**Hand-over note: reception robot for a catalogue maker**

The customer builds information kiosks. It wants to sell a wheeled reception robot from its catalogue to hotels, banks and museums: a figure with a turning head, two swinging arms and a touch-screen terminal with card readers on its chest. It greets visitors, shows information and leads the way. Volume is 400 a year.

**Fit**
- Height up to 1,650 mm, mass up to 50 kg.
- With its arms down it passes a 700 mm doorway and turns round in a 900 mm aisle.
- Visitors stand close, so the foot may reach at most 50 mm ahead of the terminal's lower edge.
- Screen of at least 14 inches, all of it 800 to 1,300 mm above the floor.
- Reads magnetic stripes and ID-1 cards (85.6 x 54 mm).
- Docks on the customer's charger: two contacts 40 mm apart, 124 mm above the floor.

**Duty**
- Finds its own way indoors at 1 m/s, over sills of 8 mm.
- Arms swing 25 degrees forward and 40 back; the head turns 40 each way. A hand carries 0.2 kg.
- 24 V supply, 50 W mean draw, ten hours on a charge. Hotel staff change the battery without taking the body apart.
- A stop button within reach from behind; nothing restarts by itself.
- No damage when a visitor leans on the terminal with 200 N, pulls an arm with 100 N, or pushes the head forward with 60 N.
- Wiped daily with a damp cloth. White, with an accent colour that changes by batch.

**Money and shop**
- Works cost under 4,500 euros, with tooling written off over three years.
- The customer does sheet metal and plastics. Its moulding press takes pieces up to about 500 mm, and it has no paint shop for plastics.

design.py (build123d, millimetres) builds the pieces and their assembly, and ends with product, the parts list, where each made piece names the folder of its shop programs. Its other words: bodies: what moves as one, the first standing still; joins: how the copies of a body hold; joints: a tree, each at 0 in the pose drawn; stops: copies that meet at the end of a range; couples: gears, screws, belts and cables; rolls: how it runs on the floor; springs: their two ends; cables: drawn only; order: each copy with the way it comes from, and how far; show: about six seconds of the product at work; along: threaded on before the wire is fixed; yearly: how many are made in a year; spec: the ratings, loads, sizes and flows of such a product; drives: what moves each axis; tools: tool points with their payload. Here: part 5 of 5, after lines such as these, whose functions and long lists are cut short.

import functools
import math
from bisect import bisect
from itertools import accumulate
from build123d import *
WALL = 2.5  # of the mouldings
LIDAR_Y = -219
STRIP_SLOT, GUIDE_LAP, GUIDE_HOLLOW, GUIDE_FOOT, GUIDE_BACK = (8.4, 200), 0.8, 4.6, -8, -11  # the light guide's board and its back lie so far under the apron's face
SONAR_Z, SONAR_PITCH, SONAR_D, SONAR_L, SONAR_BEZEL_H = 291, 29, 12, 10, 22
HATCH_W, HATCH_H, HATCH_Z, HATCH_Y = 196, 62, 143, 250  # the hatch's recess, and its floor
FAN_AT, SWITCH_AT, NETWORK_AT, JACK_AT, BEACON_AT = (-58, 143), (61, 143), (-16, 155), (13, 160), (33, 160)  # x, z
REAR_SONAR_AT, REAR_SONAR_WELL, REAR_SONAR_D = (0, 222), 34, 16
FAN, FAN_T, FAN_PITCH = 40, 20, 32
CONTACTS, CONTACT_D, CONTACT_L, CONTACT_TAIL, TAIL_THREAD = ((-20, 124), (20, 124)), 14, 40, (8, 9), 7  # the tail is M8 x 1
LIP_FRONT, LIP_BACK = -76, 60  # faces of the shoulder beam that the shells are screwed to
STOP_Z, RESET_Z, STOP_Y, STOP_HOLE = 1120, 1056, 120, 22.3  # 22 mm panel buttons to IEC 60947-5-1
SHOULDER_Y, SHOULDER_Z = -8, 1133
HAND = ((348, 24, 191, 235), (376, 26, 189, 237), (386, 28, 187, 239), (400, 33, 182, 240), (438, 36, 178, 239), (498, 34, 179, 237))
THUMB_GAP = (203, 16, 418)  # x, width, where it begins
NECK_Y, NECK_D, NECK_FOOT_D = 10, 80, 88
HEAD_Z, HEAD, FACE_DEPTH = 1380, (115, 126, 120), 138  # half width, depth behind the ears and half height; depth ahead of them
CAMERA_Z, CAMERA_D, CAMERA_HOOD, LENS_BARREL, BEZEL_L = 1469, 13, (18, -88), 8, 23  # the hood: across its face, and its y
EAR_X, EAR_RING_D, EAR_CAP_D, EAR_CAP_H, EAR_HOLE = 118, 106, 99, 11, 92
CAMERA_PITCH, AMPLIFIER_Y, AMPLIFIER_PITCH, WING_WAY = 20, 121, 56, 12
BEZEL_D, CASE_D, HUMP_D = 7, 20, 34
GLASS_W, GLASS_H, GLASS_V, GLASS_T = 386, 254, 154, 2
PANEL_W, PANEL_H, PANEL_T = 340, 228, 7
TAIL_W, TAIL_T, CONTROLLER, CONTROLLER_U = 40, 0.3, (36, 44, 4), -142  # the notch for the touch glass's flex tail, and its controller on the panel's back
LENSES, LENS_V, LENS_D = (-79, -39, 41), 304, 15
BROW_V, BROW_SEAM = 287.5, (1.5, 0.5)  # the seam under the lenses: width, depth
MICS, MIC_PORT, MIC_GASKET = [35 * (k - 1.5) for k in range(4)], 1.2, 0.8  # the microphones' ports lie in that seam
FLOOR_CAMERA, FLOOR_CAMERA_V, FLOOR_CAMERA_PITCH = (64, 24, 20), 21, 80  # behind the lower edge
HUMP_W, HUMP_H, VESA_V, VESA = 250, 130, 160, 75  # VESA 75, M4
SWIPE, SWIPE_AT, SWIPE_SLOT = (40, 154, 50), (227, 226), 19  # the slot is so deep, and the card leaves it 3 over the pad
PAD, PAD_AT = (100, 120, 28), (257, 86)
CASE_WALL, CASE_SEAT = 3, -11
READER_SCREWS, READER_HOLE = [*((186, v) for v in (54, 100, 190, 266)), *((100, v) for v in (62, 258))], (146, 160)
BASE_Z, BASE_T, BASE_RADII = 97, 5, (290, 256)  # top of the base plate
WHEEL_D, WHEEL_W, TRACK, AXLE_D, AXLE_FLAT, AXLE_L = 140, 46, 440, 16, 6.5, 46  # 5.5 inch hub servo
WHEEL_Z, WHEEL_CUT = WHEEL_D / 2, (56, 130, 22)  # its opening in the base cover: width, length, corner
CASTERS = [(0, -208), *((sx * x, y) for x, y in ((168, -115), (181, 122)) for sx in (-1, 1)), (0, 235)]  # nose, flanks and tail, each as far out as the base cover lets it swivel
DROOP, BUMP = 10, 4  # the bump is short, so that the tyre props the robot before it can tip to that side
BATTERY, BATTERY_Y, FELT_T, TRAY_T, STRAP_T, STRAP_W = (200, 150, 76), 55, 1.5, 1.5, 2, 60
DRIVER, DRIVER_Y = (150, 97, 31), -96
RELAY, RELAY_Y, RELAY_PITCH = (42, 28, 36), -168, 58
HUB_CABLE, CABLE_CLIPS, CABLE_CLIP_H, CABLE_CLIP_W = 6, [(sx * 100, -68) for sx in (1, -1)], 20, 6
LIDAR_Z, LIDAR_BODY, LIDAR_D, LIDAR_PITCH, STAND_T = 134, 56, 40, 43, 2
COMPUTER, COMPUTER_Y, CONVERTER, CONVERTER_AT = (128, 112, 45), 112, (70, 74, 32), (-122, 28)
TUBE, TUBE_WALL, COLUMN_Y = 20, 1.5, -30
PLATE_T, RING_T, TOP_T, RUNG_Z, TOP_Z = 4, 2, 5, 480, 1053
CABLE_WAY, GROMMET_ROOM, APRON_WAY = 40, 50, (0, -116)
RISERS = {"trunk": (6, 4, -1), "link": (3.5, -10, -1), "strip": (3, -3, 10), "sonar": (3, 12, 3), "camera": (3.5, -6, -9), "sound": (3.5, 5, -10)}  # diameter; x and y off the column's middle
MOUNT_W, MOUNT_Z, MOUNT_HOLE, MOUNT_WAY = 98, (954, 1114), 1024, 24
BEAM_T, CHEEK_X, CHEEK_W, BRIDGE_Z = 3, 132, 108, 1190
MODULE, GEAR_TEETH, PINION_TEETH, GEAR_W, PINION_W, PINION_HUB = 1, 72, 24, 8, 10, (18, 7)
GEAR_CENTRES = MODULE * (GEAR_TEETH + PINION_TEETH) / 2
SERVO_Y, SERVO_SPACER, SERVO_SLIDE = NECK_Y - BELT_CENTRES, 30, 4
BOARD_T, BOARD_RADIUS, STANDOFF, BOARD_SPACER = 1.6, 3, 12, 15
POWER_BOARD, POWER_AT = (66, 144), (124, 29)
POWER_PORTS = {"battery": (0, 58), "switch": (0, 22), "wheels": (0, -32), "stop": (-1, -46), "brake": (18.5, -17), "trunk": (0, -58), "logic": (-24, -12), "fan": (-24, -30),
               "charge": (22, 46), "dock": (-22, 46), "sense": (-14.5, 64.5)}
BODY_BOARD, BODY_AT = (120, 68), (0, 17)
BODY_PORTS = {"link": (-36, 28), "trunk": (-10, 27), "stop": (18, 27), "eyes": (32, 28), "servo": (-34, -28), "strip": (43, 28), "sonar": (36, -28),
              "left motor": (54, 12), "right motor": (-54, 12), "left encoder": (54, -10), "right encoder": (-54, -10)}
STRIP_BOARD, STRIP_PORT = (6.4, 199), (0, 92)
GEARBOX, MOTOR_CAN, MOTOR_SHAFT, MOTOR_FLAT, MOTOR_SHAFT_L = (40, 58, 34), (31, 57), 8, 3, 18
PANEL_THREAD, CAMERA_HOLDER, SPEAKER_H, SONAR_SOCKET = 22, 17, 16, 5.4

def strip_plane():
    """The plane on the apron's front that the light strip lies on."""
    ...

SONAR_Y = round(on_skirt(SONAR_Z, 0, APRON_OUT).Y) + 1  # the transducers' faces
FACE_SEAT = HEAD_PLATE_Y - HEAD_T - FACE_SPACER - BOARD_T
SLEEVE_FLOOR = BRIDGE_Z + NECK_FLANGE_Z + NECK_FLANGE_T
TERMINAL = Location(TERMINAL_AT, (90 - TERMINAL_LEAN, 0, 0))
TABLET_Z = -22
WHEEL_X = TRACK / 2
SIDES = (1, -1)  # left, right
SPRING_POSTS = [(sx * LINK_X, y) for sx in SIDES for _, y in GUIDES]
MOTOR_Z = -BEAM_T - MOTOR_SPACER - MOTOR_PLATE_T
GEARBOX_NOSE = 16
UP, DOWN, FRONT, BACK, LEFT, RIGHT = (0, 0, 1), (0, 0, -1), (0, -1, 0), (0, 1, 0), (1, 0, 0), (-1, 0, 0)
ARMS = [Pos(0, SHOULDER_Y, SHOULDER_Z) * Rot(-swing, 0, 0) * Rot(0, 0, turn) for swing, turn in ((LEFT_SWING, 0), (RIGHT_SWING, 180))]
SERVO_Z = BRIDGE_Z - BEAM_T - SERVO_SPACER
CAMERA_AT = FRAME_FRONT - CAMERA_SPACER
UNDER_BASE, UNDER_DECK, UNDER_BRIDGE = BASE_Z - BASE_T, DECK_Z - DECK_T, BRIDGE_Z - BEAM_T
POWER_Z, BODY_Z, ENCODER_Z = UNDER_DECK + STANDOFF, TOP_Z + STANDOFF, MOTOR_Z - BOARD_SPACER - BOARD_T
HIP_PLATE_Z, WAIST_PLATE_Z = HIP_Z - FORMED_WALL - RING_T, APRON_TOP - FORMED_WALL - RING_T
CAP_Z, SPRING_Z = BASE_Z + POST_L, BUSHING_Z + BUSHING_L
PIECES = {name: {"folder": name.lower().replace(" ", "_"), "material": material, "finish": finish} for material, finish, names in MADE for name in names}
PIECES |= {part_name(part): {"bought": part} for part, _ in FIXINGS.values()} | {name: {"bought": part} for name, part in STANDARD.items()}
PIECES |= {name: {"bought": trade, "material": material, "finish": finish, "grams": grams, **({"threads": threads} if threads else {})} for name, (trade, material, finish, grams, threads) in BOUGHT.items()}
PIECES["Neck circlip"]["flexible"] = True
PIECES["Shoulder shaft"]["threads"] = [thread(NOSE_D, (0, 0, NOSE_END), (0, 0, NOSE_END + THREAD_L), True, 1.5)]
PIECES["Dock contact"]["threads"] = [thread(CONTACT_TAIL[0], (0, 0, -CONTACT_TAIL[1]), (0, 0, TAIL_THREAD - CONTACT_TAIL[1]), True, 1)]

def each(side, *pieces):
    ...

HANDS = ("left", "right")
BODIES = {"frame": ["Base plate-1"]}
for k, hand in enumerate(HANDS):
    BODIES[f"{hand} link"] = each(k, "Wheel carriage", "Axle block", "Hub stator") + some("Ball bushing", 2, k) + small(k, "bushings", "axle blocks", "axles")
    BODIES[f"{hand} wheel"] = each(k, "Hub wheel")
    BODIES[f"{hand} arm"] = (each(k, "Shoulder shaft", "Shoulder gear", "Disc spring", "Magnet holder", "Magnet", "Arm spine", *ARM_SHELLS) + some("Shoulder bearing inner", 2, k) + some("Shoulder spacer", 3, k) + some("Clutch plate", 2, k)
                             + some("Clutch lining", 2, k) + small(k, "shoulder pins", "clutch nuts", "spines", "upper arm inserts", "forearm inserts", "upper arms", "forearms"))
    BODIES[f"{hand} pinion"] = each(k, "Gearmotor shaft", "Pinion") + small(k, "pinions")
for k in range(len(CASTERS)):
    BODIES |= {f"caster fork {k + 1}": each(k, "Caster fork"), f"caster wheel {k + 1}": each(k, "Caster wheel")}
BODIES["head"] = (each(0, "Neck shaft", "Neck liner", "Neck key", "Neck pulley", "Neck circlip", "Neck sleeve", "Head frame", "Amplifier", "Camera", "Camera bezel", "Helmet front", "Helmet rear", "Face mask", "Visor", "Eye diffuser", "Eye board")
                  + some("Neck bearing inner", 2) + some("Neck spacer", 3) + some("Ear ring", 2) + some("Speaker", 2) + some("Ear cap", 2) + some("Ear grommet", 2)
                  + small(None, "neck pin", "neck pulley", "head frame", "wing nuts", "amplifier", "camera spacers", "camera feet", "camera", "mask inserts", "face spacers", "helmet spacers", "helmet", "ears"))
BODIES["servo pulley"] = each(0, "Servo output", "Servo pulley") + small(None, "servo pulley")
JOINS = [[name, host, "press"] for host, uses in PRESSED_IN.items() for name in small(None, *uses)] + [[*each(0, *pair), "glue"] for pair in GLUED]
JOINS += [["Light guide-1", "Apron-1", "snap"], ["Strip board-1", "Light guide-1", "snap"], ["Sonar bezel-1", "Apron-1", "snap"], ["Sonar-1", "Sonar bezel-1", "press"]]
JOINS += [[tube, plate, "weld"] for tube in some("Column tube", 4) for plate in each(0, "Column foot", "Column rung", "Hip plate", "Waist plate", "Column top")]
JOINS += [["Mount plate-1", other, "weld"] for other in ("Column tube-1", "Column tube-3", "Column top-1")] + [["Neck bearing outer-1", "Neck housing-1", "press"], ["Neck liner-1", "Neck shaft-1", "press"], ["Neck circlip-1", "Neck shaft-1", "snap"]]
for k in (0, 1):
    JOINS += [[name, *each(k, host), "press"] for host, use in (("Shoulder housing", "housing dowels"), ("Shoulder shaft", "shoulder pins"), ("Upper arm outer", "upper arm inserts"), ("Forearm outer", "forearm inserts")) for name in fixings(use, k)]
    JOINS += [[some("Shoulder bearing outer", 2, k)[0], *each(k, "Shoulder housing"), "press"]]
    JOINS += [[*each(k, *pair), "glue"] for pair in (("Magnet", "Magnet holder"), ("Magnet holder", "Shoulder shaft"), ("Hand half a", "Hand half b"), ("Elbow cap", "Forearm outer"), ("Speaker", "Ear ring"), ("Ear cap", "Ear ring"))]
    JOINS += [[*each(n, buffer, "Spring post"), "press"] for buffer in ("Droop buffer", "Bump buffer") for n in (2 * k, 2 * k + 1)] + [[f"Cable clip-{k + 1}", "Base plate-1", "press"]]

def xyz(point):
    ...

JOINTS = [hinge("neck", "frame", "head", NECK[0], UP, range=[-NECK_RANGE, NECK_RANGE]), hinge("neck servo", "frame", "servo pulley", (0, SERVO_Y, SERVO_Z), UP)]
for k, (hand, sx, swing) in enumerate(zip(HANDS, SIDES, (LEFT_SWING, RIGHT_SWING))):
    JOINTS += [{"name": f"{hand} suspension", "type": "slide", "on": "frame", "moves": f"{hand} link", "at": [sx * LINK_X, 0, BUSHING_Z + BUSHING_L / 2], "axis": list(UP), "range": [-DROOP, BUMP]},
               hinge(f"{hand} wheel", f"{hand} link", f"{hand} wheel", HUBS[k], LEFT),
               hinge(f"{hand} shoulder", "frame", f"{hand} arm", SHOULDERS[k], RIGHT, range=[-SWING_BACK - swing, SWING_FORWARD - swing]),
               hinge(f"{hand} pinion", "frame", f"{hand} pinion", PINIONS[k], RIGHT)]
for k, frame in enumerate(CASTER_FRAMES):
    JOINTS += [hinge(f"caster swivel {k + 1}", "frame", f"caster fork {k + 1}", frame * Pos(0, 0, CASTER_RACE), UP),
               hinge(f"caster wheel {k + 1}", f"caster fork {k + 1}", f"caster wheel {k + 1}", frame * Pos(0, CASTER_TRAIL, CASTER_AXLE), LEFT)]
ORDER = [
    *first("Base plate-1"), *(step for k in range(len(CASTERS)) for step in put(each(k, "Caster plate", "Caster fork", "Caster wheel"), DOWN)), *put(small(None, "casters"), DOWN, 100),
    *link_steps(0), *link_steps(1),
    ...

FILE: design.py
# ======================================================================= Cables


def cable(d, *points, colour="black"):
    """A point that lies on another body than the frame comes with that body's name, and one that is gripped with the grip's axis too."""
    marks = [p if isinstance(p[0], str) else ("frame", p) for p in points]
    places = [Vector(mark[1]) for mark in marks]
    runs = [(b - a).normalized() for a, b in zip(places, places[1:])]
    ways = [a + b for a, b in zip([runs[0], *runs], [*runs, runs[-1]])]
    ways = [Vector(mark[2]) * way.dot(Vector(mark[2])) if len(mark) > 2 else way for mark, way in zip(marks, ways)]
    return {"d": d, "finish": f"{colour} rubber", "through": [[mark[0], [round(v, 1) for v in p], xyz(way.normalized())] for mark, p, way in zip(marks, places, ways)]}


def gripped(point, axis, length):
    """A straight length in a clip, a grommet or a plug."""
    return [("frame", Vector(point) + Vector(axis) * end * length / 2, axis) for end in (-1, 1)]


def plug(origin, z, ports, name, rise):
    """Out of a socket on a board that lies flat."""
    x, y = origin[0] + ports[name][0], origin[1] + ports[name][1]
    return [(x, y, z + BOARD_T + 1), (x, y, z + rise)]


def power(name, rise=34):
    return plug(POWER_AT, POWER_Z, POWER_PORTS, name, rise)


def body(name, rise=26):
    return plug(BODY_AT, BODY_Z, BODY_PORTS, name, rise)


def riser(x, y, low=340):
    """Up the column, through its grommets, x and y off their middle."""
    return [(x, COLUMN_Y + y, z) for z in (low, RUNG_Z, HIP_PLATE_Z, WAIST_PLATE_Z, 985) if z >= low]


def entry(name, low=None):
    """Through the cable entry in the shoulder beam, from so low in the column."""
    _, x, y = RISERS[name]
    return [*(riser(x, y, low) if low else []), *gripped((x, COLUMN_Y + y, TOP_Z + BEAM_T / 2), UP, 12)]


LOOP_HIGH, LOOP_LOW = UNDER_DECK - 16, BASE_Z + 18  # the room behind the battery, where the hatch's leads hang


def to_hatch(k, place, depth, turn):
    """Round the deck's left rear corner, in a loop that turns at that x behind the battery, to the back of a fitting. Each lead has its lane k."""
    (x, z), y, back = place, 150 + 7 * k, HATCH_Y - depth
    return [(140 + k, 118 + 2 * k, 284), (146 - 4 * k, 170 + 3 * k, 250), (128 - 3 * k, 174 + 3 * k, LOOP_HIGH), (70, y + 4, LOOP_HIGH), (turn + 40, y, LOOP_HIGH - 2), (turn, y, (LOOP_HIGH + LOOP_LOW) / 2),
            (turn + 36, y, LOOP_LOW + 2 * k), (x + math.copysign(26, turn + 36 - x), (y + back - 22) / 2, (LOOP_LOW + z) / 2), (x, back - 22, z), (x, back, z)]


def from_computer(place, depth, x, turn):
    """Out of the computer's rear at x, down at the x of turn and up again to the back of a fitting in the hatch."""
    (end, z), y, back = place, 196, HATCH_Y - depth
    return [(x, COMPUTER_REAR, 256), (x, COMPUTER_REAR + 16, 254), ((x + turn) / 2, y, 228), (turn, y, 185), (turn, y, LOOP_LOW + 22), ((turn + end) / 2, y, LOOP_LOW - 4),
            (end, y - 2, LOOP_LOW + 16), (end, y + 2, z - 10), (end, back - 10, z), (end, back, z)]


def on_terminal(*points):
    return [tuple((TERMINAL * Pos(p)).position) for p in points]


def from_terminal(x, z):
    """From the Android board through the bracket and the mount plate into the column."""
    return [*on_terminal((x, VESA_V + z, TABLET_Z - 5), (x, VESA_V + z, -HUMP_D - 20)), (x, LIP_FRONT - 22, MOUNT_HOLE + z + 1), (x, LIP_FRONT + 10, MOUNT_HOLE + z)]


def up_neck(x, y):
    """With a slack loop under the hollow shaft."""
    return [(x * 4, NECK_Y - 12 + y, 1112), (x, NECK_Y + y, 1142), (x, NECK_Y + y, BRIDGE_Z), ("head", (x, NECK_Y + y, SLEEVE_FLOOR + 20))]


def on_head(*points):
    return [("head", p) for p in points]


SPEAKER_LEAD = ((16, AMPLIFIER_Y - 7, 0), (17, AMPLIFIER_Y - 22, 0), (24, 80, -30), (26, 58, -78), (28, 34, -70), (30, 30, 20), (44, 22, 16), (60, 16, 0), (75, NECK_Y + 2, 0), (EAR_X - WALL - SPEAKER_H, NECK_Y + 2, 0))


def side_cables(k):
    sx, hand = SIDES[k], HANDS[k]
    axle_end, motor_x, board_x = WHEEL_X - WHEEL_W / 2 - AXLE_L, CHEEK_X + MOTOR_Z - GEARBOX[2] / 2, CHEEK_X + ENCODER_Z
    motor_end, motor_z = SHOULDER_Y + GEARBOX[1] - GEARBOX_NOSE + MOTOR_CAN[1], SHOULDER_Z - GEAR_CENTRES
    reader = (SWIPE_AT, PAD_AT)[k]
    return [
        cable(HUB_CABLE, (f"{hand} link", (sx * (axle_end + 5), 0, WHEEL_Z)), (f"{hand} link", (sx * (axle_end - 2), 0, WHEEL_Z), LEFT), (sx * 132, -6, 82), (sx * 122, -16, 104), (sx * 105, -42, 116),
              *gripped((*CABLE_CLIPS[k], BASE_Z + CABLE_CLIP_H), FRONT, CABLE_CLIP_W + 4), *gripped((sx * 70, DRIVER_Y, BASE_Z + 17), (-sx, 0, 0), 12)),
        cable(5, (sx * 48, -118, DRIVER_TOP), (sx * 47, -122, 146), (sx * 32, -148, 158), (sx * 15, RELAY_Y, 150), (sx * 13, RELAY_Y, RELAY_TOP)),
        cable(3, *body(f"{hand} motor"), (sx * 52, 62, 1100), (sx * 56, 96, 1092), (sx * (motor_x - 16), motor_end + 13, motor_z), *gripped((sx * (motor_x - 4), motor_end + 1, motor_z), FRONT, 2), colour="red"),
        cable(2.5, *body(f"{hand} encoder"), (sx * 60, SHOULDER_Y + 4, 1122), (sx * (board_x - 14), SHOULDER_Y, SHOULDER_Z + 9), (sx * (board_x - 1), SHOULDER_Y, SHOULDER_Z + 9), colour="grey"),
        *(cable(1.5, *on_head(*((sx * x, y, HEAD_Z + z + up) for x, y, z in SPEAKER_LEAD)), colour=colour) for up, colour in ((1, "red"), (-1, "black"))),
        cable(3, *on_terminal((65, VESA_V + sx * 5, -17), (90, VESA_V + sx * 4, -15), (128, VESA_V + sx * 3, -12.5), (READER_HOLE[0], READER_HOLE[1] + sx * 3, -20), (162, VESA_V + sx * 14, -31),
                              (reader[0] - 12, reader[1] - sx * 8, -35)), *gripped(*on_terminal((*reader, -CASE_D - 1)), TERMINAL.z_axis.direction, 2)),
        cable(3, *power("dock", 30 + 4 * k), *to_hatch(3 + k, (CONTACTS[k][0] * 0.5, CONTACTS[k][1]), CONTACT_TAIL[1] + 4, -82), colour=("red", "black")[k]),
    ]


COMPUTER_FRONT, COMPUTER_REAR, CONVERTER_FACE = COMPUTER_Y - COMPUTER[1] / 2, COMPUTER_Y + COMPUTER[1] / 2, CONVERTER_AT[0] + CONVERTER[0] / 2
DRIVER_TOP, RELAY_TOP = BASE_Z + DRIVER[2], BASE_Z + RELAY[2]


def computer(x, z=256):
    return [(x, COMPUTER_FRONT, z), (x, COMPUTER_FRONT - 18, z)]

# Rails
#   24 V, battery 25 Ah, 20 A peak: 20 A fuse and main switch on the power board, 2.5 mm2 cores. Charge jack and dock contacts feed it 5 A through 10 A diodes, and are dead to the touch.
#   24 V drives, 16 A: behind the power board's relay, which closes after a precharge. It feeds the wheel driver.
#   24 V joints, 7.5 A fuse: from the drive rail up the trunk, and behind the body board's relay as well.
#   24 V logic, 5 A fuse: converter, fan, eyes, light strip, the stop loop, the brake relay's coil (through a pilot relay's contact), and the body board's 5 V regulator (1 A: controller, encoders, sonar).
#   12 V, converter, 10 A: computer (with lidar, rear sonar and beacon eye on its 5 V) and Android board (panel, touch controller, lens bar, floor camera, readers, camera, microphones and amplifier).
# Drives and sensors
#   Hub motors, 6 A rated and 15 A peak in the phases, with Hall sensors and encoders: wheel driver, which draws 12 A at most; a 6 mm cable out of each axle; CAN to the computer.
#   The driver ramps at 1.2 m/s2, in an emergency stop too, which keeps all casters down.
#   Brake relay: its break contacts short both motors' phases (5 mm cables), so that the robot only creeps on a ramp and can still be pushed slowly. Its coil (3 mm cable) hangs on the power board's pilot relay,
#   which drops with the drives' relay: a second after RUN has gone, and at once under 17 V. Rolling motors give 10 V at top speed, so they can hold none of the three in.
#   Charging: a charger in the jack opens RUN by a relay of its own, so the robot can't drive off on its cord. Dividers report jack and dock to two inputs of the computer (3 mm cable), which stops the robot on contact.
#   Shoulder motors, limited to 1.8 A: a DRV8871 each on the body board, 3 mm cables. Their worms hold them, so they have no brake.
#   Shoulder encoders: AS5600 boards, analogue inputs of the body board, 2.5 mm cables.
#   Neck servo, 2 A stall: 12 V regulator on the joints' rail and a serial bus, body board, 3 mm cable.
#   Stop button, both contacts in series: it drops the body board's relay, which cuts arms and neck at once and takes RUN from the trunk. That opens the wheel driver's stop input, so that the wheels brake;
#   a capacitor holds the power board's relay for that second, and then the phases are shorted. Nothing starts again until the reset button is pressed, and the controller has read both relays as open.
#   Touch glass: its flex tail passes a notch in the bezel's ledge to the touch controller, and USB goes on to the Android board.
#   Fan: power board. Front sonar, light strip and eye board: body board. Camera and amplifier: USB down the neck. Speakers: the amplifier.
CABLES = [
    cable(7, (70, BATTERY_Y + BATTERY[1] / 2, 156), (78, 152, 158), (118, 160, 176), (158, 146, 218), (166, 122, 272), (142, 96, 302), *power("battery")[::-1], colour="red"),
    cable(7, *power("switch"), (130, 76, 300), *to_hatch(0, SWITCH_AT, 32, -40), colour="red"),
    cable(4, *power("charge"), *to_hatch(1, JACK_AT, 13, -66)),
    *(cable(1.5, *((x + beside, y, z) for x, y, z in (*power("fan"), (112, 40, 300), *to_hatch(2, (FAN_AT[0], FAN_AT[1] + 19), WALL + FAN_T, -130))), colour=colour) for beside, colour in ((-1, "red"), (1, "black"))),
    cable(2.5, *power("stop", 26), (100, -16, 282), (50, -19, 278), (7, -20, 258), (4, -21, 215), (20, -40, 182), (46, -66, 150), (46, -66, DRIVER_TOP), colour="yellow"),
    cable(3, *power("brake", 30), (128, -8, 290), (100, -40, 288), (50, -42, 284), (2, -40, 264), (-2, -40, 215), (0, -80, 184), (0, -140, 168), (0, RELAY_Y + 6, 150), (0, RELAY_Y + 6, RELAY_TOP), colour="red"),
    cable(3, *power("sense", 30), (100, 72, 290), (78, 38, 284), (56, 28, 264), *computer(46)[::-1], colour="grey"),
    cable(7, *power("wheels"), (100, -18, 298), (50, -28, 292), (8, -32, 262), (7, -32, 215), (16, -50, 182), (32, -70, 150), (32, -70, DRIVER_TOP), colour="red"),
    cable(4, *power("logic"), (70, 24, 294), (-30, 28, 286), (CONVERTER_FACE + 22, 28, 248), (CONVERTER_FACE, 28, 246), colour="red"),
    cable(4, (CONVERTER_FACE, 46, 246), (-72, 42, 246), (-56, 34, 250), *computer(-46)[::-1], colour="red"),
    cable(3, *computer(-25), (-14, 0, 268), (-7, -24, 252), (-7, -25, 210), (-16, -50, 182), (-32, -70, 150), (-32, -70, DRIVER_TOP), colour="grey"),
    cable(3.5, (-38, COMPUTER_REAR, 256), (-38, 186, 250), (-38, 186, 226), (-38, 160, 219), (-38, 100, 214), (-34, 0, 206), (-14, -110, 186), (-7, -160, 160), (-3, -178, 147), (0, LIDAR_Y + LIDAR_BODY / 2, 145), colour="grey"),
    cable(5, *from_computer(NETWORK_AT, 28, -22, -112), colour="blue"),
    cable(2.5, *from_computer(BEACON_AT, 14, 40, 124), colour="grey"),
    cable(2.5, *from_computer(REAR_SONAR_AT, 24, 14, 24), colour="grey"),
    cable(RISERS["trunk"][0], *power("trunk"), (100, -33, 304), (40, -30, 312), *entry("trunk", 370), (2, -22, 1105), (-5, 14, 1122), *body("trunk", 30)[::-1]),
    cable(RISERS["link"][0], *computer(8), (-4, 4, 290), *entry("link", 340), (-16, -20, 1100), (-28, 16, 1114), *body("link")[::-1], colour="grey"),
    cable(4, *from_terminal(-3.5, -3.5), *riser(-5, -9)[::-1], (-24, -32, 296), (-62, -28, 274), (-68, -10, 254), *gripped((CONVERTER_FACE + 1, 4, 246), RIGHT, 2), colour="red"),
    cable(5, *from_terminal(3.5, -3.5), *riser(4, -10)[::-1], (14, 4, 290), *computer(24)[::-1], colour="blue"),
    cable(RISERS["strip"][0], *body("strip", 20), (38, 28, 1112), (7, -8, 1100), *entry("strip", 810)[::-1], (4, -66, 786), (-4, APRON_WAY[1], 760), (-4, APRON_WAY[1], 720), (-8, -118, 560), (-8, -138, 530),
          (-6, -158, 560), (-2, -160, 606), *(tuple(strip_plane().from_local_coords((*STRIP_PORT, z))) for z in (-32, GUIDE_FOOT - BOARD_T - 1))),
    cable(RISERS["sonar"][0], *body("sonar", 20), (22, -24, 1100), *entry("sonar", 810)[::-1], (8, -66, 786), (6, APRON_WAY[1], 760), (6, APRON_WAY[1], 720), (10, -118, 450), (30, -112, 275), (30, -136, 246),
          (22, -160, 275), (14, -166, 340), (6, -184, 358), (0, -200, 336), (0, SONAR_Y + 42, SONAR_Z + 8), (0, SONAR_Y + SONAR_L + BOARD_T + SONAR_SOCKET, SONAR_Z), colour="grey"),
    cable(3, *body("servo"), (-36, -36, 1120), (-26, SERVO_Y, SERVO_Z - 20), (-10, SERVO_Y, SERVO_Z - 20)),
    cable(3, *body("stop"), (24, 58, 1102), (32, 70, 1080), (32, 70, 1005), (0, 68, 978), (-32, 70, 1005), (-30, 68, 1085), (-16, 60, 1114), (-2, 66, STOP_Z), (0, STOP_Y - 38, STOP_Z), colour="red"),
    cable(3, (0, STOP_Y - 38, STOP_Z - 6), (0, 70, STOP_Z - 12), (0, 66, RESET_Z + 28), (0, 76, RESET_Z + 4), (0, STOP_Y - 30, RESET_Z), colour="red"),
    cable(3, *body("eyes", 20), (26, 26, 1104), *up_neck(4, 2), *on_head((3, 8, 1315), (0, -10, 1343), (0, -35, 1345), (0, -55, 1350), (0, FACE_SEAT + BOARD_T + 1, 1350))),
    cable(RISERS["camera"][0], *from_terminal(-3.5, 3.5), (-5, -46, 1033), *entry("camera"), (-10, -28, 1096), *up_neck(-3, -3), *on_head((-6, 14, 1340), (-4, 12, 1400), (0, -8, 1424), (0, -26, 1428), (0, -32, 1452), (0, CAMERA_AT + 4, CAMERA_Z))),
    cable(RISERS["sound"][0], *from_terminal(3.5, 3.5), (4, -47, 1033), *entry("sound"), (2, -30, 1094), *up_neck(-2, 4),
          *on_head((0, 22, 1335), (8, 16, 1420), (8, 32, 1456), (8, 52, 1424), (8, 54, 1335), (6, 68, 1314), (2, 82, 1335), (0, 86, 1366), (0, AMPLIFIER_Y - 22, HEAD_Z), (0, AMPLIFIER_Y - 7, HEAD_Z))),
    cable(3, *on_terminal((-15, VESA_V + 40, -17), (-15, VESA_V + 55, -14), (-15, VESA_V + 80, -11), (-15, VESA_V + 95, -GLASS_T - PANEL_T)), colour="white"),
    cable(3, *on_terminal((15, VESA_V + 40, -17), (15, VESA_V + 60, -14), (10, 280, -12), (0, 294, -8), (0, LENS_V, -CASE_WALL - BOARD_T)), colour="white"),
    cable(3, *on_terminal((-27, VESA_V + 40, -17), (-30, VESA_V + 58, -14), (-35, 272, -12), (-35, 283, -10), (-35, BROW_V + 2, -CASE_WALL - MIC_GASKET - BOARD_T)), colour="white"),
    cable(3.5, *on_terminal((0, VESA_V - 40, -20), (0, VESA_V - 54, -16), (0, 80, -13), (0, FLOOR_CAMERA_V + 12, -13), (0, FLOOR_CAMERA_V, -CASE_D))),
    cable(TAIL_T, *on_terminal(*((u, GLASS_V, z) for u, z in ((4 - GLASS_W / 2, -GLASS_T), (-186, -6), (-178, -10.5), (-170, -11.3), (CONTROLLER_U - CONTROLLER[0] / 2, -11.3)))), colour="yellow"),
    cable(3, *on_terminal((CONTROLLER_U + CONTROLLER[0] / 2, GLASS_V, -11.3), (-110, GLASS_V, -12), (-88, VESA_V - 4, -16), (-65, VESA_V - 4, -17)), colour="white"),
    *side_cables(0), *side_cables(1),
]

FINGERTIP = Pos(THUMB_GAP[0] + 17, 0, -HAND[-1][0] + 10)

product = {
    "name": "Reception robot with chest terminal",
    "yearly": 400,
    "pieces": PIECES,
    "bodies": BODIES,
    "joins": JOINS,
    "joints": JOINTS,
    "stops": [{"joint": f"{hand} suspension", "at": end, "between": each(2 * k, "Ball bushing", buffer)} for k, hand in enumerate(HANDS) for end, buffer in ((-DROOP, "Droop buffer"), (BUMP, "Bump buffer"))],
    "couples": [*({"follows": f"{hand} pinion", "drive": f"{hand} shoulder", "ratio": -GEAR_TEETH / PINION_TEETH, "between": each(k, "Pinion", "Shoulder gear")} for k, hand in enumerate(HANDS)),
                {"follows": "neck servo", "drive": "neck", "between": ["Servo pulley-1", "Neck pulley-1"], "belt": "Neck belt-1"}],
    "springs": [{"copy": f"Wheel spring-{n + 1}", "from": ["frame", [*place, CAP_Z]], "to": [f"{HANDS[n // 2]} link", [*place, SPRING_Z]]} for n, place in enumerate(SPRING_POSTS)],
    "rolls": {"along": list(FRONT), "wheels": [[f"{hand} wheel", f"Hub wheel-{k + 1}"] for k, hand in enumerate(HANDS)] + [[f"caster wheel {k + 1}", f"Caster wheel-{k + 1}"] for k in range(len(CASTERS))]},
    "drives": [*({"joint": f"{hand} wheel", "by": each(k, "Hub stator", "Hub wheel"), "rated": 4, "peak": 10, "speed": 980, "brake": False} for k, hand in enumerate(HANDS)),
               *({"joint": f"{hand} shoulder", "by": each(k, "Gearmotor", "Gearmotor shaft"), "rated": 5, "peak": 7, "speed": 60, "brake": False} for k, hand in enumerate(HANDS)),
               {"joint": "neck", "by": ["Servo-1", "Servo output-1"], "rated": 1.5, "peak": 5, "speed": 60, "brake": False}],
    "tools": [{"on": f"Hand half a-{k + 1}", "at": xyz(ARMS[k] * FINGERTIP), "payload_kg": 0.2} for k in (0, 1)],
    "cables": CABLES,
    "order": ORDER,
    "show": [{"light": True, "seconds": 0.4}, {"move": {"roll": 450}, "seconds": 1.4}, {"move": {"neck": -40, "right shoulder": 27, "left shoulder": -30}, "seconds": 1.2},
             {"move": {"neck": 40, "right shoulder": -25, "left shoulder": 18}, "seconds": 1.6}, {"move": {"neck": 0, "right shoulder": 0, "left shoulder": 0, "roll": 0}, "seconds": 1.4}],
    "spec": {"size": [580, 550, 1500], "grams": 50000, "volts": 24, "watts": 50, "run_hours": 10,
             "loads": [{"on": "Terminal bezel-1", "newtons": 200, "way": list(DOWN)}, {"on": "Forearm outer-1", "newtons": 100, "way": list(LEFT)},
                       {"on": "Helmet rear-1", "newtons": 60, "way": list(FRONT)}]},  # a visitor leans on the terminal, pulls an arm, or pushes the head until the robot tips
}
